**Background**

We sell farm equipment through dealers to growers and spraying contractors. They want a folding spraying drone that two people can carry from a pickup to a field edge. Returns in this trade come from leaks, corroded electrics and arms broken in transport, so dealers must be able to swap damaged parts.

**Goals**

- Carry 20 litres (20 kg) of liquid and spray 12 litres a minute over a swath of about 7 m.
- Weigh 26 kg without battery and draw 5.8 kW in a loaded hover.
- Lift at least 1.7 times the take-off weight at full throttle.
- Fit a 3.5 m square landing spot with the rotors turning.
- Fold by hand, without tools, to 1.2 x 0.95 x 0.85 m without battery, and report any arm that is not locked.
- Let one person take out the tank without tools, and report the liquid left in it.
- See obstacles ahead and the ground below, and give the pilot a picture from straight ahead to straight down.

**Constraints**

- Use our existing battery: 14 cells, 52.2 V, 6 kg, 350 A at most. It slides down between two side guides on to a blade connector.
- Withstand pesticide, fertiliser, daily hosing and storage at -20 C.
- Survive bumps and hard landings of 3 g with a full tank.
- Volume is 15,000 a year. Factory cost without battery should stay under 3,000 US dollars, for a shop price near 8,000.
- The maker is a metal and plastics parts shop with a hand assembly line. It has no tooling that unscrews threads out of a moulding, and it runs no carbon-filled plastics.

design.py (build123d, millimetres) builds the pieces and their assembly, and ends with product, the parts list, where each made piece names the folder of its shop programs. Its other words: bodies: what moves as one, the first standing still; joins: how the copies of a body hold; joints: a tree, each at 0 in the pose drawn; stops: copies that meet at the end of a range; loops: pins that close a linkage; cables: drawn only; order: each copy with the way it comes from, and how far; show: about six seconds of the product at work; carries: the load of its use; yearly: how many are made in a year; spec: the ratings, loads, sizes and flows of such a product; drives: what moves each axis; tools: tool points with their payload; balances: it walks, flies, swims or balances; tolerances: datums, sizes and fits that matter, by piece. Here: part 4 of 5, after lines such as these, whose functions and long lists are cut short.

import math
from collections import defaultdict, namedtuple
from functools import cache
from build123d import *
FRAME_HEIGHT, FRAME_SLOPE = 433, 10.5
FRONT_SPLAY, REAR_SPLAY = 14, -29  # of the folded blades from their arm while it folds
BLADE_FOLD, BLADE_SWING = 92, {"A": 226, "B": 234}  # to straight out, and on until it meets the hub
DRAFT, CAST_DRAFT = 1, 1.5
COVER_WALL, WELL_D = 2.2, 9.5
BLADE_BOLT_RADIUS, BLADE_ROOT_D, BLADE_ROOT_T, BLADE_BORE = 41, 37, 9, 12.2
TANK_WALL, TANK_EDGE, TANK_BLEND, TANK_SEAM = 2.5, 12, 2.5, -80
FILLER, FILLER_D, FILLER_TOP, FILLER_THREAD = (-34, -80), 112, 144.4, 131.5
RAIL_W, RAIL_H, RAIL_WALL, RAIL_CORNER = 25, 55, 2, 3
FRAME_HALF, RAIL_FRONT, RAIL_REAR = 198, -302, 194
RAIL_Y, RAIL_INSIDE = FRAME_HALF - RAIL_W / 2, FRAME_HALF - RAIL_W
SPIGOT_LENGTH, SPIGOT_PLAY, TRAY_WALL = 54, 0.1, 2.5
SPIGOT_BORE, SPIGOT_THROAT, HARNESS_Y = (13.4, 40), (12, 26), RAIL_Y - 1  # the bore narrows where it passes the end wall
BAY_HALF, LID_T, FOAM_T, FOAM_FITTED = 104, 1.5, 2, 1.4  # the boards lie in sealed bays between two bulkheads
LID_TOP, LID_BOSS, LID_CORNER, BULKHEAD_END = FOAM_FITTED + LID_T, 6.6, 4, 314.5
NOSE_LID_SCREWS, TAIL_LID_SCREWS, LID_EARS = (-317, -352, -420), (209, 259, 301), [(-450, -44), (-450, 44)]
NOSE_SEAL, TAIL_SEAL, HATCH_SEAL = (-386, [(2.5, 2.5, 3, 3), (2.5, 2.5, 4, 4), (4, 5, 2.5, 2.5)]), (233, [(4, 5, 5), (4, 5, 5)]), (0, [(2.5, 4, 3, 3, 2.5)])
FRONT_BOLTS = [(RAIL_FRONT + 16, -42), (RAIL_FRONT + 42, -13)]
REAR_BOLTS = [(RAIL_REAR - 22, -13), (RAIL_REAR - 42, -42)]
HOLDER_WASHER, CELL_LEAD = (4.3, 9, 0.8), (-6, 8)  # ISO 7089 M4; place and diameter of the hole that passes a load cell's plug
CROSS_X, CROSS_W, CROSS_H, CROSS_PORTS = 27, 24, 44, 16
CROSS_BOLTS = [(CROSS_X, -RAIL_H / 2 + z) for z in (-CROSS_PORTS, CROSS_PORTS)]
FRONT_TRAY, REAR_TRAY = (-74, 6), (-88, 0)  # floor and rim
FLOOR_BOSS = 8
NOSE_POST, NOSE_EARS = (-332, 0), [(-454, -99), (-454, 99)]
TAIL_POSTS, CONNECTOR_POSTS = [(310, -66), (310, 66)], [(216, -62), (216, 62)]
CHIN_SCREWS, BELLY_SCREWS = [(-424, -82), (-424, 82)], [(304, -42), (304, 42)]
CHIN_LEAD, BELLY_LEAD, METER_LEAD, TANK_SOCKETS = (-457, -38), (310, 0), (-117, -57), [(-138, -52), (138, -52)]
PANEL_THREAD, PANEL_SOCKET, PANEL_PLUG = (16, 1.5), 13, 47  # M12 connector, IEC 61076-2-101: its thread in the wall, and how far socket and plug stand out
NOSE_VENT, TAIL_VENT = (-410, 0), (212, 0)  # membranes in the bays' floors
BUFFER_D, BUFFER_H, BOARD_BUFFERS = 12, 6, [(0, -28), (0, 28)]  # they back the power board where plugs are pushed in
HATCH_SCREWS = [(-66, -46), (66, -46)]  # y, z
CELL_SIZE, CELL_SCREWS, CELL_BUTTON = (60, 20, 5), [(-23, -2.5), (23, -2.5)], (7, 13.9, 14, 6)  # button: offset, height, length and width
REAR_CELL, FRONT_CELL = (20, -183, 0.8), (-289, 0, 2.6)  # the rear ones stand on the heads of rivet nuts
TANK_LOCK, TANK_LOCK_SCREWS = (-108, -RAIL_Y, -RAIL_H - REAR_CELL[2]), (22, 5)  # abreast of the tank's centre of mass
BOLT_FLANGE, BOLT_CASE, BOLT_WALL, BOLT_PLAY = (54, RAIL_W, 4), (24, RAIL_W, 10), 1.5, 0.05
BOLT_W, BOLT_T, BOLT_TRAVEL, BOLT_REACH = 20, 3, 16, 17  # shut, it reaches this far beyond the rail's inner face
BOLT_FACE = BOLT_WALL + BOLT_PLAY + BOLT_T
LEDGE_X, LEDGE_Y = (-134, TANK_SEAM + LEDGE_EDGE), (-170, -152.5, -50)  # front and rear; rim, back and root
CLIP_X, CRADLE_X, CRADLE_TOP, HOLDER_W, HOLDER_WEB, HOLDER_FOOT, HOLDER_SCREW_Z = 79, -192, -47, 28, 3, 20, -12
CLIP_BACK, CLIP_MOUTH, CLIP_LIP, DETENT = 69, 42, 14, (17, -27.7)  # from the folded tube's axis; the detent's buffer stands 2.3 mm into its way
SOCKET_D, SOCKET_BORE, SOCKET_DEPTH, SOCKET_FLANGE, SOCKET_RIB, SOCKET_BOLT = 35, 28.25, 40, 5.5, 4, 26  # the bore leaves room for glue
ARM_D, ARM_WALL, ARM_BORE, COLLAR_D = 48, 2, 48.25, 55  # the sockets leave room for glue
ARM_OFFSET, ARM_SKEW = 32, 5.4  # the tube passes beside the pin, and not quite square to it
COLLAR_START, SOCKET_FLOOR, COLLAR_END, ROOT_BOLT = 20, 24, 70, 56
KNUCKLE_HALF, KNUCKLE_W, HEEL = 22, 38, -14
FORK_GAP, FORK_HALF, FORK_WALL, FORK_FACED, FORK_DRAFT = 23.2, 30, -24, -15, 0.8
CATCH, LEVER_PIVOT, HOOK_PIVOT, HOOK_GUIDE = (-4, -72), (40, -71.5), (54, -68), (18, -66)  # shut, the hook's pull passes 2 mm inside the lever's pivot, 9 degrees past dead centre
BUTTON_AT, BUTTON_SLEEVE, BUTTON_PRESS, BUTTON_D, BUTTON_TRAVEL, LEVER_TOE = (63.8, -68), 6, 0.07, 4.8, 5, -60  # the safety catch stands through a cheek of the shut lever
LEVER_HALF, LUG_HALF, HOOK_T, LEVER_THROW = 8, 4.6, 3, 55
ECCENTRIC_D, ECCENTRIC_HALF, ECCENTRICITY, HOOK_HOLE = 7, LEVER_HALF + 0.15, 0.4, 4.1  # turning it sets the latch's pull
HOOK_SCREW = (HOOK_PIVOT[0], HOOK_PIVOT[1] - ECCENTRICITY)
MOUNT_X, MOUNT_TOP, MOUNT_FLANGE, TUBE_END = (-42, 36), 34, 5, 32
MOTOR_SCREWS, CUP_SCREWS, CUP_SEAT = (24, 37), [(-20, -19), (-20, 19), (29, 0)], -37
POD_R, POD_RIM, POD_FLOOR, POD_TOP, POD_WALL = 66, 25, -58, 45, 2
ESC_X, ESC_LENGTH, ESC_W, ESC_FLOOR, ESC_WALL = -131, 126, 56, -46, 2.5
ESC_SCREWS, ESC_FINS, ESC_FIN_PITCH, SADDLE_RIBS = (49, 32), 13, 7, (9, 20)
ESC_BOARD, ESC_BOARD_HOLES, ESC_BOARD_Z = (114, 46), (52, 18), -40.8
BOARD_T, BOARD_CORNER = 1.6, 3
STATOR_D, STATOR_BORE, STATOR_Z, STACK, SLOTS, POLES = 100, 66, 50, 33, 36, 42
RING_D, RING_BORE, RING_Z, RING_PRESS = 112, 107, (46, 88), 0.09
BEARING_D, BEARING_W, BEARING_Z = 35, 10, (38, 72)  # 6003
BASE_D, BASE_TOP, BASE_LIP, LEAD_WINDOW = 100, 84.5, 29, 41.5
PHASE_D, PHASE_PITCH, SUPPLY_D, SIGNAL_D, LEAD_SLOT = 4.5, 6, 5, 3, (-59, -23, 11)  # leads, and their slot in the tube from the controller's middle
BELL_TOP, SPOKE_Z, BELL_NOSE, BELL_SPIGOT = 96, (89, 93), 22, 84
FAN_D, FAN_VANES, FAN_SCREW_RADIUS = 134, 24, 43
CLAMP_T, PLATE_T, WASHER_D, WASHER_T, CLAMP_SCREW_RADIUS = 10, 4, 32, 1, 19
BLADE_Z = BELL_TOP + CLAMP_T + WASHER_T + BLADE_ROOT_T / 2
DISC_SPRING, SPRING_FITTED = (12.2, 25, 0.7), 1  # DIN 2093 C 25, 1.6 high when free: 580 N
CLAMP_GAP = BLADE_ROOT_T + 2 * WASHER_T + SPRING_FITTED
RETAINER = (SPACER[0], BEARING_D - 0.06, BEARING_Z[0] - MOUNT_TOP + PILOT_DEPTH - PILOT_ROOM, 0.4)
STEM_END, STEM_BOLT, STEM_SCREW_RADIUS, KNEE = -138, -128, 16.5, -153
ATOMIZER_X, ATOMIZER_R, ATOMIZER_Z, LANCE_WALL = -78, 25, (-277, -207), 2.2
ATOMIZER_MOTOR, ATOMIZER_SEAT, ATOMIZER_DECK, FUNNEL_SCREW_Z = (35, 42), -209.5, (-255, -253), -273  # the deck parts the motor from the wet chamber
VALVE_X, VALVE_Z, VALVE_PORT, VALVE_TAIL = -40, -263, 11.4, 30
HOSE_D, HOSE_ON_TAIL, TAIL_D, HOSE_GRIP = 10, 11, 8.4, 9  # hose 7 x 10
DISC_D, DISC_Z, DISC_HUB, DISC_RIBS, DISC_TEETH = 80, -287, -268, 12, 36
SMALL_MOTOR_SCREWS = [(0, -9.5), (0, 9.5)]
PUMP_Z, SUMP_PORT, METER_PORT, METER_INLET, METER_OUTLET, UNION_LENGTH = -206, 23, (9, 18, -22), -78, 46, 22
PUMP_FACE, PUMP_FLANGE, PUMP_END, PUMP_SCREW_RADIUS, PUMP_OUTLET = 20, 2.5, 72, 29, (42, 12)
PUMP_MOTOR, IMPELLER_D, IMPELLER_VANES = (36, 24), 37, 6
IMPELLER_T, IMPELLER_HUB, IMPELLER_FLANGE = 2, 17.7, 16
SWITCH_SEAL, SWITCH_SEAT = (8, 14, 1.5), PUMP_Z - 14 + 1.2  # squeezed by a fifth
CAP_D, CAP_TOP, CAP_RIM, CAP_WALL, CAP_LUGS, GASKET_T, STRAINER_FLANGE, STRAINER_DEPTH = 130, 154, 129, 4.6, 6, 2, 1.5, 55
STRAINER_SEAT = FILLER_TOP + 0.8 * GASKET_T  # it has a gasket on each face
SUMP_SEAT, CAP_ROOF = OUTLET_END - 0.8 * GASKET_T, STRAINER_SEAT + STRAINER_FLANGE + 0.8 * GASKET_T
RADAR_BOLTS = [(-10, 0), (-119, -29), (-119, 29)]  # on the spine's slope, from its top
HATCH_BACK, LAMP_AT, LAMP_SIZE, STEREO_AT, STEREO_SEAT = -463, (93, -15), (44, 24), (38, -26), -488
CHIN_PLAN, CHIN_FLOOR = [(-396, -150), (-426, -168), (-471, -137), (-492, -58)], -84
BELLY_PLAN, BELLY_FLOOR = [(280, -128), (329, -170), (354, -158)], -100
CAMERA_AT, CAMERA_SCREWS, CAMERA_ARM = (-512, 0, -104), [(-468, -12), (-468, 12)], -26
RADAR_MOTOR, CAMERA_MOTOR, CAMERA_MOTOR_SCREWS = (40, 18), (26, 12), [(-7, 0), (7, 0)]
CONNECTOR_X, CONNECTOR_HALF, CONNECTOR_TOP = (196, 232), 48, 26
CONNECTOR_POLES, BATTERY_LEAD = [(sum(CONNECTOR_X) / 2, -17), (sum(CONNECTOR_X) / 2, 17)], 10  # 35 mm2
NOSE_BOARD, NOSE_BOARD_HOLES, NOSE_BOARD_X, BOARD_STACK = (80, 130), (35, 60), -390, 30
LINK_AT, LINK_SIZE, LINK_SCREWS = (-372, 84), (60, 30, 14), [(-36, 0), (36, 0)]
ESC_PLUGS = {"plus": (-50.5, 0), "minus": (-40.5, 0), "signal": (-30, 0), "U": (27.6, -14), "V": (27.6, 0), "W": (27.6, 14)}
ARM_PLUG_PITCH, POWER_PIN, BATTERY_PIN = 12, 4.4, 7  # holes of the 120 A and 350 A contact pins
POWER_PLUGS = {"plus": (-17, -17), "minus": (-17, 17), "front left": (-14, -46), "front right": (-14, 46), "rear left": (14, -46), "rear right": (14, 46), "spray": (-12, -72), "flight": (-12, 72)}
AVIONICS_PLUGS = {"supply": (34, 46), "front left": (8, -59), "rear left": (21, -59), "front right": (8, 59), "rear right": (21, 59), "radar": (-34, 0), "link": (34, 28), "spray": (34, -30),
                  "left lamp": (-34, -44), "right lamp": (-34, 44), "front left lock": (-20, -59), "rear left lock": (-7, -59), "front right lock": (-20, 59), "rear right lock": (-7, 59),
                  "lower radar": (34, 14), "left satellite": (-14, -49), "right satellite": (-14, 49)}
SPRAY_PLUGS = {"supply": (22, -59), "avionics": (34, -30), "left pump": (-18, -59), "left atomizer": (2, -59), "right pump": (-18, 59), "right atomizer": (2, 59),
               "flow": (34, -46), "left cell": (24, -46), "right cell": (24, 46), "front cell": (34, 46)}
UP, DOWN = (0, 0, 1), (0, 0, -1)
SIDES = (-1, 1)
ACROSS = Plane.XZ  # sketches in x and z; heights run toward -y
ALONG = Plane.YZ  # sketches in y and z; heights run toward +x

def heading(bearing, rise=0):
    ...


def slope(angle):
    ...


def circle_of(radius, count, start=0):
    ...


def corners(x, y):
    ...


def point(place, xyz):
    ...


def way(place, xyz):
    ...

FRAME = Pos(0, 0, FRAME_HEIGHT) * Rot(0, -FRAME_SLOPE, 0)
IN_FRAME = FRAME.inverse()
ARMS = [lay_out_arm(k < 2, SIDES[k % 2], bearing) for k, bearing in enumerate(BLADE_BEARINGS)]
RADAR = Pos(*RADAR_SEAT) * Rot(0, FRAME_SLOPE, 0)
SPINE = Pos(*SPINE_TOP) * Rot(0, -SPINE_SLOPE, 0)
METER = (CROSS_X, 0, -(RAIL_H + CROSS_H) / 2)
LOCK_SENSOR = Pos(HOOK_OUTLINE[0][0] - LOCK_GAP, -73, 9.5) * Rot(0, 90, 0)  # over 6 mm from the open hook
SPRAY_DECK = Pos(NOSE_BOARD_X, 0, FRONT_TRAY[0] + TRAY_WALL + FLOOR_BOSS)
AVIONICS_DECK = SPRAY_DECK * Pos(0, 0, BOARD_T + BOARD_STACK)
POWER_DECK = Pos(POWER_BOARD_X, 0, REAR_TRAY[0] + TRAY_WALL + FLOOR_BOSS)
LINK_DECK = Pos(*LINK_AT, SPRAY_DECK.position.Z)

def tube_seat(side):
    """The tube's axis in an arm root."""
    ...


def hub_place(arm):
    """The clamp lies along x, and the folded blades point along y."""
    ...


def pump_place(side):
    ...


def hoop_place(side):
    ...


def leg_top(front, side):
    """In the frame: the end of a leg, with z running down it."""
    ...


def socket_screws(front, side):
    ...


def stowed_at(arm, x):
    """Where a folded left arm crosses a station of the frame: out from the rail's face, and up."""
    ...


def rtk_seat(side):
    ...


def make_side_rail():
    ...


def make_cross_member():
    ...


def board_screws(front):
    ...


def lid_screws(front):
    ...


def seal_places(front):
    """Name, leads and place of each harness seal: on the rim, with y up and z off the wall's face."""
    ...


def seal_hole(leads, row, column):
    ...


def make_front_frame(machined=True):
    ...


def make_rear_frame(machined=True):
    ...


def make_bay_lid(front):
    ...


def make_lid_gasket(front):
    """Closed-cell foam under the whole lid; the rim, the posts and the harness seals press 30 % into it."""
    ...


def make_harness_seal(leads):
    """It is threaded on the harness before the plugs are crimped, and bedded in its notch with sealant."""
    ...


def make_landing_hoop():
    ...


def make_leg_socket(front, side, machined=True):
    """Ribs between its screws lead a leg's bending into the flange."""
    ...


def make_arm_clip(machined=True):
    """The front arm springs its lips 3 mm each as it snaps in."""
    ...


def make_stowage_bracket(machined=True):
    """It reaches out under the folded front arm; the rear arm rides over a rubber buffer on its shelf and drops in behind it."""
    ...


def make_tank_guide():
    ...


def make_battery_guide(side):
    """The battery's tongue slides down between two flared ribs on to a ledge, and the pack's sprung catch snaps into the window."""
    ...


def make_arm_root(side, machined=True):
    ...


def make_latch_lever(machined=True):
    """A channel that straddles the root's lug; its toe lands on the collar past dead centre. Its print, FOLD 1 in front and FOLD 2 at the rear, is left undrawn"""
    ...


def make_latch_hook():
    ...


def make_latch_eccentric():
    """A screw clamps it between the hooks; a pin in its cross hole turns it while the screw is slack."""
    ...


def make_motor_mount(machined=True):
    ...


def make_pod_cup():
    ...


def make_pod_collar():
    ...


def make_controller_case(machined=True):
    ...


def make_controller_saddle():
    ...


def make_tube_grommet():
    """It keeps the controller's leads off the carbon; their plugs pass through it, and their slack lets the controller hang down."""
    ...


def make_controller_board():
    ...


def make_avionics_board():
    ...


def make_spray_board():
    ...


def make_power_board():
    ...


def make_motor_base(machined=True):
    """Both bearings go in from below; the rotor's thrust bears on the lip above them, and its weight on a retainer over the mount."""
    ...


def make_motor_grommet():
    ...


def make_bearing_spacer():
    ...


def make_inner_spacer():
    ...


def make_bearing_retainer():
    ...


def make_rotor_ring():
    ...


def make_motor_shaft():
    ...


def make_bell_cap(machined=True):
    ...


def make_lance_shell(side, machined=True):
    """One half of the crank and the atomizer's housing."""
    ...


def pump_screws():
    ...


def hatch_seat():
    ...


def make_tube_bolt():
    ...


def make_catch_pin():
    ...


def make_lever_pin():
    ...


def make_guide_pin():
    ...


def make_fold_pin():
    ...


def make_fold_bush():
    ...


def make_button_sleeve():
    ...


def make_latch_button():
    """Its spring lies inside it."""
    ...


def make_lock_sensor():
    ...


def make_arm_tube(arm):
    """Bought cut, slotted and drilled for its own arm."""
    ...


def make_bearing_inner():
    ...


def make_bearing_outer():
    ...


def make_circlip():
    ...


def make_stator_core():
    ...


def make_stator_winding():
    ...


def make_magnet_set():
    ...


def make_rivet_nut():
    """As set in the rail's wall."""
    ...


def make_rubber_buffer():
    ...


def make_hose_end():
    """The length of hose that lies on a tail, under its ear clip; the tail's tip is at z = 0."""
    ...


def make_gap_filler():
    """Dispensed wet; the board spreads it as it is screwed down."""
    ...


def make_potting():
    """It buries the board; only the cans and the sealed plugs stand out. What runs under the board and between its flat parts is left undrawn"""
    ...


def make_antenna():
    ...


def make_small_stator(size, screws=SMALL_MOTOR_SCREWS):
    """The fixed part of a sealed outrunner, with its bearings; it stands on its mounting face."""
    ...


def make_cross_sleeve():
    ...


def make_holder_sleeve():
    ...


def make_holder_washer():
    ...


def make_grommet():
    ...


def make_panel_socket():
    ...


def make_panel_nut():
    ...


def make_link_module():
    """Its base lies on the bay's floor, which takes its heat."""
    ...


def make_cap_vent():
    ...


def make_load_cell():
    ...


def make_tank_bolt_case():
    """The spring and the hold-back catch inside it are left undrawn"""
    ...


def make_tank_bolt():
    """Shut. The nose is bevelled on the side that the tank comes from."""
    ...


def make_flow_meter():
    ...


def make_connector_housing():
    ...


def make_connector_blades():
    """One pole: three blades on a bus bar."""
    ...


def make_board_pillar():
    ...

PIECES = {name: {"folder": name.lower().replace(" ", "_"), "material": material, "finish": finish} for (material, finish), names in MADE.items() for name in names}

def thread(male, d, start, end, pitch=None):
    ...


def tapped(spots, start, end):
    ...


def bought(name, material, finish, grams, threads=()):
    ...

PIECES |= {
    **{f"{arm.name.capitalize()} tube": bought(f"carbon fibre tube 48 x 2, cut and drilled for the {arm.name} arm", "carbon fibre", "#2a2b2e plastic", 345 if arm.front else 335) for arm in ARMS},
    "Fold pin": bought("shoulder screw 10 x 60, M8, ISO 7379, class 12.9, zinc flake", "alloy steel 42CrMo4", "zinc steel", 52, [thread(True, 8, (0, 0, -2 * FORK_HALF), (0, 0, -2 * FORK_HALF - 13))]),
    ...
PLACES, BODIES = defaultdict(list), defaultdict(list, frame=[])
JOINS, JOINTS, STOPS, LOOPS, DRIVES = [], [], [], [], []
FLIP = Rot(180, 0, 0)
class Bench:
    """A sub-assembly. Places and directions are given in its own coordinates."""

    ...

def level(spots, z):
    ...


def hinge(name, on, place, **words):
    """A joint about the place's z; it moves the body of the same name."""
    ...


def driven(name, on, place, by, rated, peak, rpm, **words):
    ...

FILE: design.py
def build_frame(line):
    line.put("Front frame")
    for side in SIDES:
        line.put("Side rail", Pos(0, side * RAIL_Y, 0), (1, 0, 0), glue="Front frame-1")
    line.put("Rear frame", come=(1, 0, 0), glue="Side rail-1")
    JOINS.append(["Rear frame-1", "Side rail-2", "glue"])
    line.put("Cross member", Pos(CROSS_X, 0, -RAIL_H / 2))
    for side, word in zip(SIDES, ("Left", "Right")):
        out, inward = (0, side, 0), (0, -side, 0)
        beside = lambda spots, y: [(x, side * y, z) for x, z in spots]
        line.fasten("Cross sleeve", beside(CROSS_BOLTS, RAIL_INSIDE), out, 30)
        line.put("Tank guide", Plane((CROSS_X, side * FRAME_HALF, 0), (-side, 0, 0), out).location, out)
        line.screws(5, 40, beside(CROSS_BOLTS, FRAME_HALF + 3), out)
        line.put(f"{word} battery guide", Plane((0, side * RAIL_INSIDE, 0), (side, 0, 0), inward).location, inward)
        line.screws(5, 35, beside(FRONT_BOLTS, FRAME_HALF) + beside(REAR_BOLTS, FRAME_HALF), out)
        line.nuts(5, beside(FRONT_BOLTS, RAIL_INSIDE) + beside(REAR_BOLTS, RAIL_INSIDE - 3), inward, 30)
        for name, x in (("Arm clip", CLIP_X), ("Stowage bracket", CRADLE_X)):
            feet = [(x + end * HOLDER_FOOT, HOLDER_SCREW_Z) for end in SIDES]
            line.fasten("Holder sleeve", beside(feet, RAIL_INSIDE), out, 30)
            at = Plane((x, side * FRAME_HALF, 0), out, (side, 0, 0)).location
            jaw = line.put(name, at, out)
            line.screws(4, 35, beside(feet, FRAME_HALF + 3.85), out)
            line.fasten("Holder washer", beside(feet, RAIL_INSIDE), inward, 10)
            line.nuts(4, beside(feet, RAIL_INSIDE - HOLDER_WASHER[2]), inward)
        line.put("Rubber buffer", Pos(point(at, Vector(stowed_at(ARMS[2], CRADLE_X)) + Vector(DETENT))), travel=20, glue=jaw)
    x, y, z = REAR_CELL
    for at, rail in ((Pos(x, y, z), "Side rail-1"), (Pos(x, -y, z) * Rot(0, 0, 180), "Side rail-2"), (Pos(*FRONT_CELL) * Rot(0, 0, -90), None)):
        for spot in CELL_SCREWS if rail else []:
            line.put("Rivet nut", at * Pos(*spot, -REAR_CELL[2]), travel=12, stake=rail)
        line.put("Load cell", at)
        line.screws(3, 12 if rail else 10, [point(at, spot) for spot in level(CELL_SCREWS, CELL_SIZE[2])])
    line.put("Flow meter", Pos(*METER), DOWN)
    line.screws(4, 16, [(CROSS_X, side * 42, METER[2] - 4) for side in SIDES], DOWN)
    x, _, z = Vector(METER) + Vector(METER_PORT)
    for side in SIDES:
        line.hose_end("Flow meter-1", (x, side * METER_OUTLET, z), (0, side, 0))


def build_tank_lock(line, side):
    """It is screwed on before the skid, which would stand in the driver's way."""
    body, rail = ("left tank bolt", "Side rail-1") if side < 0 else ("right tank bolt", "Side rail-2")
    (x, y, z), spots = TANK_LOCK, corners(*TANK_LOCK_SCREWS)
    at = Plane((x, -side * y, z), (side, 0, 0), DOWN).location
    for spot in spots:
        line.put("Rivet nut", at * Pos(*spot, -REAR_CELL[2]), DOWN, 12, stake=rail)
    line.unit("Tank bolt case", "Tank bolt", body, at, DOWN, 20)
    line.screws(3, 12, [point(at, spot) for spot in level(spots, BOLT_FLANGE[2])], DOWN)


def build_landing_gear(line, side):
    gear = Bench(f"{'left' if side < 0 else 'right'} skid", "frame", FRAME)
    hoop = gear.put("Landing hoop", IN_FRAME * hoop_place(side))
    for front in (True, False):
        at, wall = leg_top(front, side), SOCKET_D / 2 + 0.22
        gear.put(f"{'Front' if front else 'Rear'} {'left' if side < 0 else 'right'} socket", at, way(at, DOWN), glue=hoop)
        gear.screws(5, 45, [point(at, (0, -side * wall, SOCKET_BOLT))], way(at, (0, -side, 0)))
        gear.nuts(5, [point(at, (0, side * wall, SOCKET_BOLT))], way(at, (0, side, 0)))
    line.fit(gear, DOWN)
    line.screws(5, 16, level(socket_screws(True, side), FRONT_TRAY[0] - SOCKET_FLANGE) + level(socket_screws(False, side), REAR_TRAY[0] - SOCKET_FLANGE), DOWN)


def on_end_wall(spot):
    """On the front frame's wall that faces the tank, with z out of it."""
    y, z = spot
    return Pos(RAIL_FRONT - (FRONT_TRAY[1] - z) * slope(CAST_DRAFT), y, z) * Rot(0, 90 + CAST_DRAFT, 0)


def close_bay(line, front):
    (floor, rim), word, frame = (FRONT_TRAY, "Nose", "Front frame-1") if front else (REAR_TRAY, "Tail", "Rear frame-1")
    line.put("Cap vent", Pos(*(NOSE_VENT if front else TAIL_VENT), floor) * FLIP, DOWN, 10, snap=frame)
    for name, _, at in seal_places(front):
        line.put(name, at, way(at, (0, 1, 0)), glue=frame)
    lid = Bench(f"{word.lower()} lid", "frame", FRAME * Pos(0, 0, rim + FOAM_FITTED))
    lid.put(f"{word} gasket", Pos(0, 0, -FOAM_T), DOWN, glue=lid.put(f"{word} lid"))
    line.fit(lid)
    line.screws(3, 8, level(lid_screws(front) + LID_EARS * front, rim + LID_TOP))


def build_electronics(line):
    for arm in ARMS:
        at = IN_FRAME * arm.hinge * LOCK_SENSOR
        line.put("Lock sensor", at, way(at, UP), glue="Front frame-1" if arm.front else "Rear frame-1")
    for at in map(on_end_wall, TANK_SOCKETS):
        line.put("Panel socket", at, way(at, UP), 15)
        nut = line.copy("Panel nut", at * Pos(0, 0, -TRAY_WALL - 0.03) * FLIP)
        line.steps.append({"put": [nut], "path": [way(FRAME * at, (0, 0, -12)), way(FRAME, (0, 0, 90))]})
    line.put("Grommet", on_end_wall(METER_LEAD) * Pos(0, 0, -TRAY_WALL / 2), (1, 0, 0), 8, snap="Front frame-1")
    line.put("Grommet", Pos(*BELLY_LEAD, REAR_TRAY[0] + TRAY_WALL / 2) * FLIP, DOWN, 10, snap="Rear frame-1")
    for spot in BOARD_BUFFERS:
        line.put("Rubber buffer", POWER_DECK * Pos(*spot, -BUFFER_H), glue="Rear frame-1")
    line.put("Link module", LINK_DECK, travel=100)
    line.screws(3, 8, [point(LINK_DECK, spot) for spot in level(LINK_SCREWS, 1.5)])
    line.put("Spray board", SPRAY_DECK)
    PIECES["Board pillar"] = bought(f"hexagon standoff M3 x {BOARD_STACK}, male and female", "brass C360", "brass", 5, [thread(True, 3, (0, 0, 0), (0, 0, -8)), *tapped([(0, 0)], BOARD_STACK, BOARD_STACK - 8)])
    line.fasten("Board pillar", level(board_screws(True), SPRAY_DECK.position.Z + BOARD_T), UP, 12)
    for name, at, front in (("Avionics board", AVIONICS_DECK, True), ("Power board", POWER_DECK, False)):
        line.put(name, at, travel=100)
        line.screws(3, 8, level(board_screws(front), at.position.Z + BOARD_T))
        close_bay(line, front)
    poles = [line.copy("Connector blades", Pos(*spot, CONNECTOR_TOP - 6)) for spot in CONNECTOR_POLES]
    line.step([line.copy("Battery connector"), *poles], UP, 60)
    line.screws(4, 12, level(CONNECTOR_POSTS, LID_TOP + 4))


def build_motor(arm):
    rotor = f"{arm.name} rotor"
    motor = Bench(f"{arm.name} motor", f"{arm.name} arm", arm.pod)
    base = motor.put("Motor base")
    upper = motor.unit("Bearing outer", "Bearing inner", rotor, Pos(0, 0, BEARING_Z[1]), DOWN)
    motor.put("Bearing spacer", Pos(0, 0, BEARING_Z[0] + BEARING_W), DOWN)
    motor.put("Inner spacer", Pos(0, 0, BEARING_Z[0] + BEARING_W), DOWN, body=rotor)
    lower = motor.unit("Bearing outer", "Bearing inner", rotor, Pos(0, 0, BEARING_Z[0]), DOWN)
    motor.put("Bearing retainer", Pos(0, 0, BEARING_Z[0] - RETAINER[2]), DOWN, glue=base)
    motor.put("Motor grommet", Pos(0, -LEAD_WINDOW, MOUNT_TOP), glue=base)
    stator, _ = motor.unit("Stator core", "Stator winding", None, Pos())
    can = Bench(f"{arm.name} bell", rotor, hub_place(arm))
    cap = can.put("Bell cap")
    shaft = can.put("Motor shaft", travel=70, press=cap)
    rim = can.put("Rotor ring", Pos(0, 0, RING_Z[0]), DOWN, press=cap, glue=cap)  # pressed with retaining compound for 175 C, which carries the torque when the cap shrinks in the cold
    magnets = can.put("Magnet set", come=DOWN, glue=rim)
    motor.fit(can)
    motor.put("Circlip", Pos(0, 0, BEARING_Z[0] - 1), DOWN, 20, rotor, snap=shaft)
    JOINS.extend([[stator, base, "glue"], *([outer, base, "press"] for outer, _ in (upper, lower)), *([inner, shaft, "press"] for _, inner in (upper, lower))])
    driven(rotor, motor.body, arm.pod * Pos(0, 0, STATOR_Z), [stator, magnets], 12, 15, 2500)  # 0.2 N m an ampere
    return motor


def build_controller(arm):
    esc = Bench(f"{arm.name} controller", f"{arm.name} arm", arm.pod * Pos(ESC_X, 0, 0))
    case = esc.put("Controller case")
    esc.pour("Gap filler", case)
    esc.put("Controller board", Pos(0, 0, ESC_BOARD_Z))
    esc.screws(3, 6, level(corners(*ESC_BOARD_HOLES), ESC_BOARD_Z + BOARD_T))
    esc.pour("Potting", case)
    return esc


def build_lance(cup, arm):
    disc, seat = f"{arm.name.split()[1]} atomizer", Pos(ATOMIZER_X, 0, ATOMIZER_SEAT) * FLIP
    cup.put("Left lance shell")
    motor = cup.unit("Atomizer stator", "Atomizer rotor", disc, seat, (0, -1, 0))
    elbow = Bench(f"{disc} valve", cup.body, arm.pod * Pos(VALVE_X, 0, VALVE_Z))
    elbow.hose_end(elbow.put("Drip valve"), (0, 0, VALVE_TAIL), UP)
    cup.fit(elbow, (0, -1, 0), 40)
    cup.put("Right lance shell", come=(0, -1, 0))
    cup.screws(3, 6, [(ATOMIZER_X, y, ATOMIZER_Z[1] - 0.14) for _, y in SMALL_MOTOR_SCREWS])
    cup.put("Feed funnel", Pos(ATOMIZER_X, 0, 0), DOWN)
    for side in SIDES:
        cup.screws(2.9, 9.5, [(ATOMIZER_X, side * ATOMIZER_R, FUNNEL_SCREW_Z)], (0, side, 0))
    cup.body = disc
    cup.put("Spray disc", Pos(ATOMIZER_X, 0, 0), DOWN)
    cup.nuts(5, [(ATOMIZER_X, 0, DISC_HUB - 3)])
    cup.body = f"{arm.name} arm"
    cup.put("Lance stem")
    for side in SIDES:
        cup.screws(2.9, 9.5, [(0, side * 15, STEM_BOLT)], (0, side, 0))
    driven(disc, cup.body, arm.pod * seat, motor, 0.25, 0.28, 12000)  # 6 litres a minute take 0.20 N m


def build_cup(arm):
    cup = Bench(f"{arm.name} cup", f"{arm.name} arm", arm.pod)
    if arm.front:
        cup.put("Antenna")
    else:
        build_lance(cup, arm)
    cup.put("Pod cup")
    cup.screws(*((3, 6) if arm.front else (2.9, 9.5)), level(circle_of(STEM_SCREW_RADIUS, 2 if arm.front else 4, 45), POD_FLOOR + POD_WALL))
    return cup


def parked(arm):
    """The turn of a rotor that lays its folded blades beside the arm."""
    inward = round(Vector(way(arm.pod, (-1, 0, 0))).get_signed_angle(heading(arm.bearing)))
    return inward - arm.side * (FRONT_SPLAY if arm.front else REAR_SPLAY)

def build_arm(line, arm, k):
    body, latch, hook, button = (f"{arm.name} {word}" for word in ("arm", "latch", "hook", "button"))
    limb, fold = Bench(f"{arm.name} limb", body, arm.pod), arm.pod.inverse() * arm.hinge
    top, bottom, seat = way(fold, UP), way(fold, DOWN), fold * tube_seat(arm.side)
    root = limb.put("Left arm root" if arm.side < 0 else "Right arm root", fold)
    for turn in (Pos(), FLIP):
        limb.put("Fold bush", fold * turn * Pos(0, 0, KNUCKLE_HALF), way(fold * turn, UP), press=root)
    limb.put("Guide pin", fold * Pos(*HOOK_GUIDE, -12), top, press=root)
    lever = limb.put("Latch lever", fold, way(fold, (0, -1, 0)), body=latch)
    pivot = limb.put("Lever pin", fold * Pos(*LEVER_PIVOT, -LEVER_HALF), top, press=root)
    upright, limb.body = Pos() if top[2] > 0 else FLIP, hook
    limb.put("Latch eccentric", fold * Pos(*HOOK_PIVOT), top)
    claws = [limb.put("Latch hook", fold * Pos(0, 0, z), come) for z, come in ((ECCENTRIC_HALF, top), (-ECCENTRIC_HALF - HOOK_T, bottom))]
    at = fold * Pos(*HOOK_SCREW) * upright
    limb.screws(4, 30, [point(at, (0, 0, -ECCENTRIC_HALF - HOOK_T))], way(at, DOWN))
    limb.nuts(4, [point(at, (0, 0, ECCENTRIC_HALF + HOOK_T))], way(at, UP))
    limb.body = body
    catch_place = fold * Pos(*BUTTON_AT) * upright
    plunger = limb.unit("Button sleeve", "Latch button", button, catch_place, way(catch_place, UP), 20)
    JOINS.append([plunger[0], root, "press"])
    tube = limb.put(f"{arm.name.capitalize()} tube", come=(1, 0, 0), travel=110, glue=root)
    limb.put("Tube grommet", Pos(ESC_X, 0, 0), DOWN, 15, glue=tube)
    limb.put("Motor mount", come=(1, 0, 0), travel=90, glue=tube)
    for at in (seat * Pos(ROOT_BOLT, 0, 0) * upright, Pos()):
        limb.fasten("Tube bolt", [point(at, (0, 0, COLLAR_D / 2 + 1))], way(at, UP), 70)
        limb.nuts(5, [point(at, (0, 0, -COLLAR_D / 2 - 1))], way(at, DOWN))
    limb.put("Pod collar", snap=f"Pod cup-{k}")
    limb.fit(build_motor(arm))
    limb.screws(5, 14, level(corners(*MOTOR_SCREWS), MOUNT_TOP - MOUNT_FLANGE), DOWN)
    limb.fit(build_controller(arm), DOWN, 60)
    limb.put("Controller saddle", Pos(ESC_X, 0, 0), travel=40, clamp=tube)
    limb.screws(4, 12, [(ESC_X + x, y, 4) for x, y in corners(*ESC_SCREWS)])
    limb.fit(build_cup(arm), DOWN)
    limb.screws(4, 8, level(CUP_SCREWS, CUP_SEAT - POD_WALL), DOWN, 20)

    at = IN_FRAME * arm.hinge
    frame, above, below = "Front frame-1" if arm.front else "Rear frame-1", way(at * upright, UP), way(at * upright, DOWN)
    line.fit(limb, way(at, (1, 0, 0)))
    line.put("Fold pin", at * upright * Pos(0, 0, FORK_HALF), above, 80)
    line.nuts(8, [point(at * upright, (0, 0, -FORK_HALF))], below)
    catch = line.put("Catch pin", at * Pos(*CATCH, -FORK_HALF), above, 70, press=frame)
    first = {button: BUTTON_TRAVEL, latch: -LEVER_THROW} | {f"{other.name} rotor": parked(other) for other in ARMS if other.side == arm.side}
    if not arm.front:  # it folds over the front arm, whose lever is laid flat again
        ahead = next(joint for joint in JOINTS if joint["name"] == body.replace("rear", "front"))
        first = ahead["after"] | {ahead["name"]: ahead["range"][1], latch.replace("rear", "front"): 0} | first
    hinge(body, "frame", arm.hinge, range=[0, round(arm.fold, 2)], after=first, holds_by=[claws[0], catch])
    hinge(latch, body, arm.hinge * Pos(*LEVER_PIVOT), range=[-LEVER_THROW, 0], after={body: 0, button: BUTTON_TRAVEL}, holds_by=[pivot, lever])
    hinge(button, body, arm.pod * catch_place * FLIP, type="slide", range=[0, BUTTON_TRAVEL], holds_by=plunger)
    hinge(hook, latch, arm.hinge * Pos(*HOOK_PIVOT))
    LOOPS.append({"between": [hook, body], "type": "slot", "at": point(arm.hinge, (*HOOK_GUIDE, 0)), "axis": way(arm.hinge, UP), "along": way(arm.hinge, (Vector(HOOK_PIVOT) - Vector(HOOK_GUIDE)).normalized())})
    holder_name = f"{'Arm clip' if arm.front else 'Stowage bracket'}-{1 if arm.side < 0 else 2}"
    STOPS.extend([{"joint": body, "at": 0, "between": [root, frame]}, {"joint": body, "at": round(arm.fold, 2), "between": [tube, holder_name]}, {"joint": latch, "at": 0, "between": [lever, root]},
                  {"joint": latch, "at": -LEVER_THROW, "between": [claws[0], root]}, *({"joint": button, "at": end, "between": plunger[::-1]} for end in (0, BUTTON_TRAVEL))])


def build_rotor(line, arm):
    rotor = f"{arm.name} rotor"
    hub = Bench(rotor, rotor, hub_place(arm))
    hub.steps = line.steps
    floor = BELL_TOP + CLAMP_T
    hub.put("Fan cover", travel=20)
    hub.screws(3, 6, level(circle_of(FAN_SCREW_RADIUS, 4, 45), SPOKE_Z[1] + 2))
    hub.put("Lower clamp", Pos(0, 0, BELL_TOP))
    hub.screws(5, 18, level(circle_of(CLAMP_SCREW_RADIUS, 4, 45), floor))
    for side, word in zip((-arm.hand, arm.hand), "AB"):  # folded, blade B lies beside blade A
        name, at = f"{arm.name} blade {word}", Pos(side * BLADE_BOLT_RADIUS, 0, floor)
        hub.put("Blade sleeve", at)
        hub.put("Blade washer", at)
        copy = hub.put("CCW blade" if arm.hand > 0 else "CW blade", Pos(side * BLADE_BOLT_RADIUS, 0, BLADE_Z) * Rot(0, 0, 90 + side * (BLADE_FOLD - 90)), body=name)
        washer = hub.put("Blade washer", Pos(0, 0, WASHER_T + BLADE_ROOT_T) * at)
        hub.put("Disc spring", Pos(0, 0, CLAMP_GAP - SPRING_FITTED) * at)
        hinge(name, rotor, hub.at * at * (FLIP if side > 0 else Pos()), range=[0, BLADE_SWING[word]], holds_by=[washer, copy])
    hub.put("Upper clamp", Pos(0, 0, floor + CLAMP_GAP))
    hub.screws(8, 25, level(circle_of(BLADE_BOLT_RADIUS, 2), floor + CLAMP_GAP + PLATE_T))
    hub.put("Hub cap", Pos(0, 0, floor + CLAMP_GAP + PLATE_T), snap=f"Upper clamp-{len(PLACES['Upper clamp'])}")


def build_nose(line):
    hatch = Bench("hatch", "frame", FRAME)
    hatch.put("Front hatch")
    hatch.put("Stereo camera", Pos(STEREO_SEAT, 0, STEREO_AT[1]), (1, 0, 0))
    hatch.screws(2.9, 13, [(STEREO_SEAT + 5, side * STEREO_AT[0] / 2, STEREO_AT[1]) for side in SIDES], (1, 0, 0))
    for side in SIDES:
        hatch.put("Lamp", Pos(0, side * LAMP_AT[0], LAMP_AT[1]) * (FLIP if side > 0 else Pos()), (-1, 0, 0), glue="Front hatch-1")
    line.fit(hatch, (-1, 0, 0))
    line.screws(4, 10, [(hatch_seat() - COVER_WALL, y, z) for y, z in HATCH_SCREWS], (-1, 0, 0))

    radar, deck = Bench("radar", "frame", FRAME * RADAR), Pos(0, 0, 5)
    radar.put("Radar base")
    scanner = radar.unit("Radar motor", "Radar scanner", "radar scan", deck)
    radar.screws(3, 6, level(SMALL_MOTOR_SCREWS, 2.5), DOWN)
    driven("radar scan", "frame", radar.at * deck, scanner, 0.03, 0.06, 900)
    cowl = Bench("cowl", "frame", FRAME)
    cowl.put("Cowl")
    cowl.fit(radar)
    cowl.screws(3, 10, [point(SPINE, spot) for spot in level(RADAR_BOLTS, 3)], way(SPINE, UP))
    cowl.nuts(3, [point(SPINE, spot) for spot in level(RADAR_BOLTS, -COVER_WALL)], way(SPINE, DOWN))
    cowl.put("Radome", RADAR, way(RADAR, UP), 100, glue="Radar base-1")
    line.fit(cowl)
    line.screws(4, 10, [(*NOSE_POST, FRONT_TRAY[1] + LID_TOP + COVER_WALL)])
    line.screws(3.5, 16, level(NOSE_EARS, FRONT_TRAY[1] - 4), DOWN)

    chin, tilt = Bench("chin", "frame", FRAME), Plane((CAMERA_AT[0], CAMERA_ARM, CAMERA_AT[2]), (1, 0, 0), (0, 1, 0)).location
    chin.put("Camera arm")
    camera = chin.unit("Camera motor", "Camera head", "camera tilt", tilt, (0, 1, 0))
    chin.screws(3, 6, [point(tilt, spot) for spot in level(CAMERA_MOTOR_SCREWS, -3)], (0, -1, 0))
    chin.put("Nose pan")
    chin.screws(2.9, 13, level(CAMERA_SCREWS, CHIN_FLOOR - 3.5), DOWN)
    line.fit(chin, DOWN, 40)
    line.screws(4, 20, level(CHIN_SCREWS, CHIN_FLOOR), DOWN)
    driven("camera tilt", "frame", FRAME * tilt, camera, 0.03, 0.06, 17, range=[FRAME_SLOPE - 90, FRAME_SLOPE])


def build_tail(line):
    tail = Bench("tail", "frame", FRAME)
    tail.put("Tail cover")
    for at in map(rtk_seat, SIDES):
        tail.put("Satellite antenna", at, way(at, UP))
        tail.nuts(10, [point(at, (0, 0, -COVER_WALL))], way(at, DOWN))
    line.fit(tail)
    line.screws(4, 10, level(TAIL_POSTS, REAR_TRAY[1] + LID_TOP + COVER_WALL))
    line.put("Tail pan", come=DOWN, travel=30)
    line.put("Lower radar", Pos(BELLY_SCREWS[0][0], 0, BELLY_FLOOR), DOWN)
    line.screws(4, 25, level(BELLY_SCREWS, BELLY_FLOOR - 3), DOWN)


def build_pump(side):
    name = f"{'left' if side < 0 else 'right'} pump"
    seat = Pos(0, 0, PUMP_END) * FLIP
    pump = Bench(f"{name} drive", "frame", FRAME * pump_place(side))
    pump.put("Pump can")
    motor = pump.unit("Pump stator", "Pump rotor", name, seat, DOWN)
    pump.screws(3, 6, level(SMALL_MOTOR_SCREWS, PUMP_END + 2.5))
    pump.put("Drive magnet", seat * Pos(0, 0, PUMP_MOTOR[1]), DOWN, body=name, press=motor[1])
    cup = pump.put("Pump cup", come=DOWN)
    wheel = Bench(f"{name} wheel", name, pump.at * Pos(0, 0, PUMP_FACE - 2))  # magnets turn it through the cup's wall; it shares the motor's joint
    impeller = wheel.put("Impeller", come=DOWN, overmould=wheel.put("Impeller magnet"))
    wheel.put("Impeller bush", Pos(0, 0, -IMPELLER_T), DOWN, press=impeller)
    pump.fit(wheel, DOWN, 60)
    pump.put("Pump spindle", Pos(0, 0, PUMP_FACE), DOWN, press=cup)
    driven(name, "frame", pump.at * Pos(0, 0, PUMP_END), motor, 0.08, 0.12, 9000)
    return pump


def build_tank(line):
    sump, centre = Bench("sump", "frame", FRAME), Pos(TANK_SEAM, 0, 0)
    sump.put("Sump", centre)
    sump.put("Sump nut", centre, DOWN, 80)
    for side in SIDES:
        at, out = pump_place(side), (0, side, 0)
        casing = sump.put("Pump casing", at, out, weld="Sump-1")
        sump.put("Pump seal", at * Pos(0, 0, PUMP_FACE - 0.78), out)
        sump.fit(build_pump(side), out)
        sump.screws(2.9, 13, [point(at, spot) for spot in level(pump_screws(), PUMP_FACE + 2 * PUMP_FLANGE)], out)
        sump.hose_end(casing, point(at, (PUMP_OUTLET[0], 0, PUMP_OUTLET[1])), (1, 0, 0))
    sump.put("Switch seal", centre * Pos(0, 0, PUMP_Z - 14))
    sump.put("Sump strainer", centre * Pos(0, 0, SUMP_SEAT + 0.2))
    sump.put("Level switch", centre * Pos(0, 0, SWITCH_SEAT), travel=95)
    sump.nuts(8, [(TANK_SEAM, 0, PUMP_Z - 17)])
    sump.put("Sump gasket", centre * Pos(0, 0, SUMP_SEAT))
    tank, neck = Bench("tank", "frame", FRAME), Pos(*FILLER)
    tank.put("Tank")
    tank.fit(sump)
    tank.screw_on(centre.position, DOWN)
    tank.put("Cap gasket", neck * Pos(0, 0, FILLER_TOP))
    tank.put("Filler strainer", neck * Pos(0, 0, STRAINER_SEAT))
    tank.put("Cap gasket", neck * Pos(0, 0, STRAINER_SEAT + STRAINER_FLANGE))
    tank.put("Tank cap", neck)
    tank.screw_on(neck.position, UP)
    tank.put("Tank breather", neck * Pos(0, 0, CAP_TOP + 3), snap="Tank cap-1")
    line.fit(tank, travel=320)
    line.steps[-1]["aside"] = {f"Tank bolt-{k}": (0, side * BOLT_TRAVEL, 0) for k, side in enumerate(SIDES, 1)}  # they spring back over the ledges
    for k, (word, at) in enumerate(zip(("left", "right"), PLACES["Tank bolt"]), 1):
        name, bolt = f"{word} tank bolt", [f"Tank bolt case-{k}", f"Tank bolt-{k}"]
        hinge(name, "frame", at * Pos(0, 0, BOLT_FACE - BOLT_T / 2) * ACROSS.location, type="slide", range=[0, BOLT_TRAVEL], holds_by=bolt)
        STOPS.extend({"joint": name, "at": end, "between": bolt[::-1]} for end in (0, BOLT_TRAVEL))
    JOINS.extend(["Tank-1", f"Load cell-{k}", "rests"] for k in (1, 2, 3))
    for side, at in zip(SIDES, map(on_end_wall, TANK_SOCKETS)):  # two bolts, two plugs and two unions free the tank without tools
        line.put("Tank plug", at, way(at, UP), 9)
        line.put("Hose union", Pos(METER[0] + METER_PORT[0], side * METER_PORT[1], METER[2] + METER_INLET), DOWN, 12)


LINE = Bench("aircraft", "frame", FRAME)
build_frame(LINE)
for each in SIDES:
    build_tank_lock(LINE, each)
    build_landing_gear(LINE, each)
build_electronics(LINE)
for number, each in enumerate(ARMS, 1):
    build_arm(LINE, each, number)
build_nose(LINE)
build_tail(LINE)
build_tank(LINE)
for each in ARMS:
    build_rotor(LINE, each)


# ---------------------------------------------------------------- harness and hoses
# A run is a list of (body, corner) or (body, point, direction). Corners are given for the left side, and mirrored for the right
# The leads and the hose of a fold are tied into one braided sleeve, which is left undrawn
CABLES, BEND = [], 3.1  # bend radius in diameters
RED, SHEATH, COAX, HOSE = "#a3201a rubber", "black rubber", "dark grey rubber", "#b9bcb8 rubber"
POLES_OF_SUPPLY = (("plus", RED, -1), ("minus", SHEATH, 1))
INNER, OUTER = (3.3, -18.7, 4.4), (-1.6, -19.3, 5.5)  # columns of leads in a rail: offset, top and pitch
LANE_RADIUS, COIL_RADIUS, COIL_PITCH, COIL_TURNS, COIL_START = 9.5, 15, 100, 3, 110


def cable(d, finish, *runs):
    spots, r = [spot for run in runs for spot in run], BEND * d
    through = [(*spots[0], spots[1][1] - spots[0][1])]
    for before, (body, corner, *given), after in zip(spots, spots[1:], spots[2:]):
        come, go = (corner - before[1]).normalized(), (after[1] - corner).normalized()
        turn, about = come.get_angle(go), come.cross(go)
        if given or turn < 6:
            through.append((body, corner, given[0] if given else come + go))
            continue
        inward, count = about.cross(come).normalized() * r, math.ceil(turn / 46)
        centre = corner - come * r * slope(turn / 2) + inward
        for k in range(count + 1):
            swing = Axis((0, 0, 0), about), turn * k / count
            through.append((body, centre - inward.rotate(*swing), come.rotate(*swing)))
    through.append((*spots[-1], spots[-1][1] - spots[-2][1]))
    CABLES.append({"d": d, "finish": finish, "through": [[body, [round(v, 3) for v in at], [round(v, 4) for v in along.normalized()]] for body, at, along in through]})


def run(side, spots, place=FRAME, body="frame"):
    return [(body, Vector(x, -side * y, z)) for x, y, z in (point(place, spot) for spot in spots)]


def left_twin(arm):
    return ARMS[0 if arm.front else 2]


def in_pod(arm, *spots):
    return run(-1, spots, arm.pod, f"{arm.name} arm")


def plug(deck, spot, rise, aside=0):
    return run(-1, [(spot[0] + aside, spot[1], BOARD_T + z) for z in (0, rise)], FRAME * deck)


def avionics(name, rise=28):
    return plug(AVIONICS_DECK, AVIONICS_PLUGS[name], rise)


def spray(name, rise=18, aside=0):
    return plug(SPRAY_DECK, SPRAY_PLUGS[name], rise, aside)


def power(name, rise, aside=0):
    return plug(POWER_DECK, POWER_PLUGS[name], rise, aside)


def link(*spots):
    return run(-1, spots, FRAME * LINK_DECK)


def out_of_bay(front, side, row, column, inside=15, outside=15):
    (x, leads), rim = (NOSE_SEAL, FRONT_TRAY[1]) if front else (TAIL_SEAL, REAR_TRAY[1])
    along, down = seal_hole(leads, row, column)
    return run(side, [(x + along, y - BAY_HALF, rim + down) for y in (inside, -outside)])


def out_to_hatch(column, inside, outside):
    _, leads, at = seal_places(True)[-1]
    return run(-1, [(*seal_hole(leads, 0, column), z) for z in (-inside, outside)], FRAME * at)


def in_rail(side, column, row, beyond=(14, 17)):
    """From nose to tail, between the bolts."""
    y, z = column[0] - HARNESS_Y, column[1] - column[2] * row
    return run(side, [(RAIL_FRONT - beyond[0], y, z), (RAIL_REAR + beyond[1], y, z)])


def slack(arm, lane):
    """Three loose turns in the tube. They pay out 85 mm; the way through a fold grows by 72 mm as the arm folds."""
    place, body, step, last = left_twin(arm).hinge * tube_seat(-1) * ALONG.location, f"{arm.name} arm", COIL_PITCH / 4, 4 * COIL_TURNS
    spots = [(heading(lane + 90 * k) * COIL_RADIUS + (0, 0, COIL_START + k * step), heading(lane + 90 * k + 90) * math.tau * COIL_RADIUS + (0, 0, COIL_PITCH)) for k in range(1, last)]
    start, end = ((heading(lane) * LANE_RADIUS + (0, 0, COIL_START + k * step), UP) for k in (-1, last + 1))
    return [(*run(arm.side, [at], place, body)[0], run(arm.side, [way(place, along)], Pos())[0][1]) for at, along in (start, *spots, end)]


def through_fold(arm, lane, inside):
    """Out through the tray's window and the hollow root; the lane is an angle round the arm's axis."""
    y, z, _ = heading(lane) * LANE_RADIUS
    place = left_twin(arm).hinge * Pos(0, y - ARM_OFFSET, z)
    return run(arm.side, [(-inside, 0, 0)], place) + run(arm.side, [(COLLAR_START, 0, 0)], place, f"{arm.name} arm") + slack(arm, lane)


def to_controller(arm, name, z):
    x, y = ESC_PLUGS[name]
    return in_pod(arm, (ESC_X + x, y, z), (ESC_X + x, y, ESC_BOARD_Z + BOARD_T))


def to_lock(arm):
    return run(-1, [(0, 0, -36), (0, 0, -17)], arm.hinge * LOCK_SENSOR)


def beside_tank(side, drop):
    """From a tank plug aft, between the rail and the tank, to where it drops ahead of the tank's ledge."""
    start = run(side, [(drop, 0, PANEL_PLUG + z) for z in (0, 8)], FRAME * on_end_wall(TANK_SOCKETS[0]))
    return start + run(side, level([(-214, -165), (LEDGE_X[0] - 50 - drop, -165)], TANK_SOCKETS[0][1] - 2 - drop))


def wire_arm(arm):
    side = arm.side
    for column, (name, colour, pole) in enumerate(POLES_OF_SUPPLY, 1):
        if arm.front:
            onward = out_of_bay(False, side, 0, column) + in_rail(side, OUTER, 3 - column, (9, 20))[::-1] + through_fold(arm, 30 * pole, 37)
        else:
            onward = out_of_bay(False, side, 1, column) + through_fold(arm, -120 * pole, 48)
        cable(SUPPLY_D, colour, power(arm.name, 66 if arm.front else 56, pole * ARM_PLUG_PITCH / 2), onward, to_controller(arm, name, 3 * pole - 3))
    if arm.front:
        cable(SIGNAL_D, SHEATH, avionics(arm.name), out_of_bay(True, side, 0, 2), through_fold(arm, 125, 42), to_controller(arm, "signal", 6))
        cable(2.5, SHEATH, avionics(f"{arm.name} lock"), out_of_bay(True, side, 0, 0), to_lock(arm))
    else:
        cable(SIGNAL_D, SHEATH, avionics(arm.name), out_of_bay(True, side, 0, 3), in_rail(side, INNER, 3), through_fold(arm, -60, 38), to_controller(arm, "signal", 6))
        cable(2.5, SHEATH, avionics(f"{arm.name} lock"), out_of_bay(True, side, 0, 1), in_rail(side, INNER, 4), to_lock(arm))
    for k, phase in enumerate("UVW", -1):
        (x, y), z = ESC_PLUGS[phase], ESC_BOARD_Z + 9.8
        cable(PHASE_D, SHEATH, in_pod(arm, (ESC_X + x, y, z), (-76, 4.6 * k - 4.6, z), (-53 + 2 * k, 4.6 * k - 4.6, z), (-32 + 5 * k, 3 * k - 41, -28 - 3 * k),
                                      (PHASE_PITCH * k, -LEAD_WINDOW, -6 - 4 * k), (PHASE_PITCH * k, -LEAD_WINDOW, STATOR_Z - 4.5)))


def wire_side(side, word):
    front, rear = (arm for arm in ARMS if arm.side == side)
    x, y, z = METER[0] + METER_PORT[0], -METER_PORT[1], METER[2] + METER_PORT[2]
    tail, lead = (point(pump_place(-1), spot) for spot in ((PUMP_OUTLET[0], 0, PUMP_OUTLET[1]), (12, 0, PUMP_END)))
    cell = REAR_CELL[0] + CELL_LEAD[0], REAR_CELL[1]
    cable(2.5, COAX, link((-14, 3 * side - 6, LINK_SIZE[2] - FLOOR_BOSS), (-14, 3 * side - 6, 52)), out_of_bay(True, side, 1, 1, 7), through_fold(front, 180, 50),
          in_pod(front, (-150, 9, 10), (-60, 7, -25), (-20, 3, -44), (0, 0, -45), (0, 0, POD_FLOOR)))
    cable(2.5, COAX, avionics(f"{word} satellite", 19), out_of_bay(True, side, 1, 0), in_rail(side, INNER, 1), run(side, [(0, 0, -42), (0, 0, -12)], FRAME * rtk_seat(-1)))
    cable(2.5, SHEATH, avionics(f"{word} lamp"), out_to_hatch(2 - 2 * side, 16, 11), run(side, [(-457, -80, LAMP_AT[1]), (-470, -80, LAMP_AT[1])]))
    cable(2.5, SHEATH, spray(f"{word} cell", 22), run(side, [(-382, -49, -40), (-382, -72, -40)]), out_of_bay(True, side, 2, 2), in_rail(side, INNER, 0)[:1], run(side, [(*cell, INNER[1]), (*cell, REAR_CELL[2] + 1)]))
    cable(4, SHEATH, spray(f"{word} pump"), out_of_bay(True, side, 2, 0), run(side, [(0, 0, -45), (0, 0, -9)], FRAME * on_end_wall(TANK_SOCKETS[0])))
    cable(4, SHEATH, beside_tank(side, -1.5), run(side, [(lead[0], lead[1] - 20, lead[2]), lead]))
    cable(5, SHEATH, spray(f"{word} atomizer"), out_of_bay(True, side, 2, 1), in_rail(side, OUTER, 3, (14, 13)), through_fold(rear, 60, 42),
          in_pod(rear, (-150, -8, 10), (-72, -6, -18), (-46, -5, -31), (-6, -3, -50), (-6, 0, KNEE + 4), (ATOMIZER_X + ATOMIZER_MOTOR[0] / 2, 0, ATOMIZER_SEAT - 1.5)))
    cable(HOSE_D, HOSE, run(side, [tail, (-24, tail[1], tail[2]), (x, y, tail[2]), (x, y, METER[2] + METER_INLET - UNION_LENGTH)]))
    heel = (-17.5, -ARM_OFFSET - LANE_RADIUS, 0)
    cable(HOSE_D, HOSE, run(side, [(x, -METER_OUTLET, z), (x, -160, z - 3), (96, -208, z - 6), (160, -222, z - 4)]), run(side, [(heel[0], 26, 0)], left_twin(rear).hinge),
          run(side, [heel, (COLLAR_START, *heel[1:])], left_twin(rear).hinge, f"{rear.name} arm"), slack(rear, 180),
          in_pod(rear, (-150, 8, 12), (-44, 4, -35), (3, 0, -41), (3, 0, KNEE - 1), (VALVE_X, 0, -200), (VALVE_X, 0, VALVE_Z + VALVE_TAIL)))


def wire_body():
    for k, ((name, colour, pole), spot) in enumerate(zip(POLES_OF_SUPPLY, CONNECTOR_POLES)):
        cable(BATTERY_LEAD, colour, power(name, 22), run(-1, [(*spot, -18), (*spot, CONNECTOR_TOP - 6)]))
        cable(4, colour, spray("supply", aside=-3.6 * pole), out_of_bay(True, -1, 1, 3 - k, 12), in_rail(-1, (OUTER, INNER)[k], 2 * k), out_of_bay(False, -1, k, 0, 22 - 4 * k)[::-1], power("spray", 28, -3.6 * pole)[::-1])
    cable(4, SHEATH, avionics("supply", 19), out_of_bay(True, 1, 1, 3), in_rail(1, OUTER, 0), out_of_bay(False, 1, 0, 0, 18)[::-1], power("flight", 28)[::-1])
    cable(4, SHEATH, avionics("lower radar", 19), out_of_bay(True, 1, 1, 2, 26), in_rail(1, INNER, 2), out_of_bay(False, 1, 1, 0)[::-1],
          run(1, [(236, -60, -30), (268, -24, -22), (*BELLY_LEAD, -22), (*BELLY_LEAD, BELLY_FLOOR)]))
    cable(3, SHEATH, spray("avionics"), run(-1, [(-332, -30, -44), (-332, -30, -14)]), avionics("spray", 16)[::-1])
    cable(4, SHEATH, avionics("link", 18), run(1, [(-322, -40, -12)]), link((LINK_SIZE[0] / 2 + 20, -9, 0), (LINK_SIZE[0] / 2, -9, 0)))
    cable(3, SHEATH, avionics("radar"), out_to_hatch(2, 8, 13), run(-1, [(0, 0, -62), (0, 0, 5)], FRAME * RADAR))
    cable(4, SHEATH, link((-LINK_SIZE[0] / 2, 9, 0), (-48, 9, 0), (-48, 9, 61)), out_to_hatch(1, 26, 11), run(-1, [(-470, 9, STEREO_AT[1]), (STEREO_SEAT + 5, 9, STEREO_AT[1])]))
    cable(3, SHEATH, link((-LINK_SIZE[0] / 2, -9, 0), (-43, -9, 0), (-43, -9, 61)), out_to_hatch(3, 31, 13),
          run(-1, [(*CHIN_LEAD, -60), (*CHIN_LEAD, -100), (CAMERA_AT[0], CHIN_LEAD[1], CAMERA_AT[2]), (CAMERA_AT[0], CAMERA_ARM, CAMERA_AT[2])]))
    for side, name in zip(SIDES, ("flow", "front cell")):
        out = spray(name), run(side, [(-338, -50, -44), (-342, -74, -36)]), out_of_bay(True, side, 2, 3, 12)
        if side < 0:
            cable(2.5, SHEATH, *out, run(side, [(0, 0, -24), (0, 0, 16)], FRAME * on_end_wall(METER_LEAD)), run(side, [(-216, -166, -74), *((x, -172, -80) for x in LEDGE_X), (0, -166, -70), (METER[0], -90, -92), (METER[0], -34, -92)]))
        else:
            cable(2.5, SHEATH, *out, run(side, [(-322, -122, 8), (FRONT_CELL[0], -122, 8), (FRONT_CELL[0], -60, 4.6), (FRONT_CELL[0], -CELL_SIZE[0] / 2, 4.6)]))
    cable(2.5, SHEATH, beside_tank(-1, 2), run(-1, [(TANK_SEAM + 6, -132, PUMP_Z - 28), (TANK_SEAM, -60, PUMP_Z - 42), (TANK_SEAM, 0, PUMP_Z - 42), (TANK_SEAM, 0, SWITCH_SEAT - 15)]))


wire_body()
for each in ARMS:
    wire_arm(each)
for each in zip(SIDES, ("left", "right")):
    wire_side(*each)


def copies(name, shape):
    return [place * shape for place in PLACES[name]]


if __name__ == "__main__":
    assembly = Compound(children=[
        *copies("Front frame", make_front_frame()),  # Front frame
        *copies("Side rail", make_side_rail()),  # Side rail
        *copies("Rear frame", make_rear_frame()),  # Rear frame
        *copies("Cross member", make_cross_member()),  # Cross member
        *copies("Cross sleeve", make_cross_sleeve()),  # Cross sleeve
        *copies("Tank guide", make_tank_guide()),  # Tank guide
        *copies("Left battery guide", make_battery_guide(-1)),  # Left battery guide
        *copies("Holder sleeve", make_holder_sleeve()),  # Holder sleeve
        *copies("Arm clip", make_arm_clip()),  # Arm clip
        *copies("Holder washer", make_holder_washer()),  # Holder washer
        *copies("Stowage bracket", make_stowage_bracket()),  # Stowage bracket
        *copies("Rubber buffer", make_rubber_buffer()),  # Rubber buffer
        *copies("Right battery guide", make_battery_guide(1)),  # Right battery guide
        *copies("Rivet nut", make_rivet_nut()),  # Rivet nut
        *copies("Load cell", make_load_cell()),  # Load cell
        *copies("Flow meter", make_flow_meter()),  # Flow meter
        *copies("Hose end", make_hose_end()),  # Hose end
        *copies("Tank bolt case", make_tank_bolt_case()),  # Tank bolt case
        *copies("Tank bolt", make_tank_bolt()),  # Tank bolt
        *copies("Landing hoop", make_landing_hoop()),  # Landing hoop
        *copies("Front left socket", make_leg_socket(True, -1)),  # Front left socket
        *copies("Rear left socket", make_leg_socket(False, -1)),  # Rear left socket
        *copies("Front right socket", make_leg_socket(True, 1)),  # Front right socket
        *copies("Rear right socket", make_leg_socket(False, 1)),  # Rear right socket
        *copies("Lock sensor", make_lock_sensor()),  # Lock sensor
        *copies("Panel socket", make_panel_socket()),  # Panel socket
        *copies("Panel nut", make_panel_nut()),  # Panel nut
        *copies("Grommet", make_grommet()),  # Grommet
        *copies("Link module", make_link_module()),  # Link module
        *copies("Spray board", make_spray_board()),  # Spray board
        *copies("Board pillar", make_board_pillar()),  # Board pillar
        *copies("Avionics board", make_avionics_board()),  # Avionics board
        *copies("Cap vent", make_cap_vent()),  # Cap vent

        *copies("Nose seal", make_harness_seal(NOSE_SEAL[1])),  # Nose seal
        *copies("Hatch seal", make_harness_seal(HATCH_SEAL[1])),  # Hatch seal
        *copies("Nose lid", make_bay_lid(True)),  # Nose lid
        *copies("Nose gasket", make_lid_gasket(True)),  # Nose gasket
        *copies("Power board", make_power_board()),  # Power board
        *copies("Tail seal", make_harness_seal(TAIL_SEAL[1])),  # Tail seal
        *copies("Tail lid", make_bay_lid(False)),  # Tail lid
        *copies("Tail gasket", make_lid_gasket(False)),  # Tail gasket
        *copies("Connector blades", make_connector_blades()),  # Connector blades
        *copies("Battery connector", make_connector_housing()),  # Battery connector
        *copies("Left arm root", make_arm_root(-1)),  # Left arm root
        *copies("Fold bush", make_fold_bush()),  # Fold bush
        *copies("Guide pin", make_guide_pin()),  # Guide pin
        *copies("Latch lever", make_latch_lever()),  # Latch lever
        *copies("Lever pin", make_lever_pin()),  # Lever pin
        *copies("Latch eccentric", make_latch_eccentric()),  # Latch eccentric
        *copies("Latch hook", make_latch_hook()),  # Latch hook
        *copies("Button sleeve", make_button_sleeve()),  # Button sleeve
        *copies("Latch button", make_latch_button()),  # Latch button
        *copies("Front left tube", make_arm_tube(ARMS[0])),  # Front left tube
        *copies("Tube grommet", make_tube_grommet()),  # Tube grommet
        *copies("Motor mount", make_motor_mount()),  # Motor mount
        *copies("Tube bolt", make_tube_bolt()),  # Tube bolt
        *copies("Pod collar", make_pod_collar()),  # Pod collar
        *copies("Motor base", make_motor_base()),  # Motor base
        *copies("Bearing outer", make_bearing_outer()),  # Bearing outer
        *copies("Bearing inner", make_bearing_inner()),  # Bearing inner
        *copies("Bearing spacer", make_bearing_spacer()),  # Bearing spacer
        *copies("Inner spacer", make_inner_spacer()),  # Inner spacer
        *copies("Bearing retainer", make_bearing_retainer()),  # Bearing retainer
        *copies("Motor grommet", make_motor_grommet()),  # Motor grommet
        *copies("Stator core", make_stator_core()),  # Stator core
        *copies("Stator winding", make_stator_winding()),  # Stator winding
        *copies("Bell cap", make_bell_cap()),  # Bell cap
        *copies("Motor shaft", make_motor_shaft()),  # Motor shaft
        *copies("Rotor ring", make_rotor_ring()),  # Rotor ring
        *copies("Magnet set", make_magnet_set()),  # Magnet set
        *copies("Circlip", make_circlip()),  # Circlip
        *copies("Controller case", make_controller_case()),  # Controller case
        *copies("Gap filler", make_gap_filler()),  # Gap filler
        *copies("Controller board", make_controller_board()),  # Controller board
        *copies("Potting", make_potting()),  # Potting
        *copies("Controller saddle", make_controller_saddle()),  # Controller saddle
        *copies("Antenna", make_antenna()),  # Antenna
        *copies("Pod cup", make_pod_cup()),  # Pod cup
        *copies("Fold pin", make_fold_pin()),  # Fold pin
        *copies("Catch pin", make_catch_pin()),  # Catch pin
        *copies("Right arm root", make_arm_root(1)),  # Right arm root
        *copies("Front right tube", make_arm_tube(ARMS[1])),  # Front right tube
        *copies("Rear left tube", make_arm_tube(ARMS[2])),  # Rear left tube
        *copies("Left lance shell", make_lance_shell(1)),  # Left lance shell
        *copies("Atomizer stator", make_small_stator(ATOMIZER_MOTOR)),  # Atomizer stator
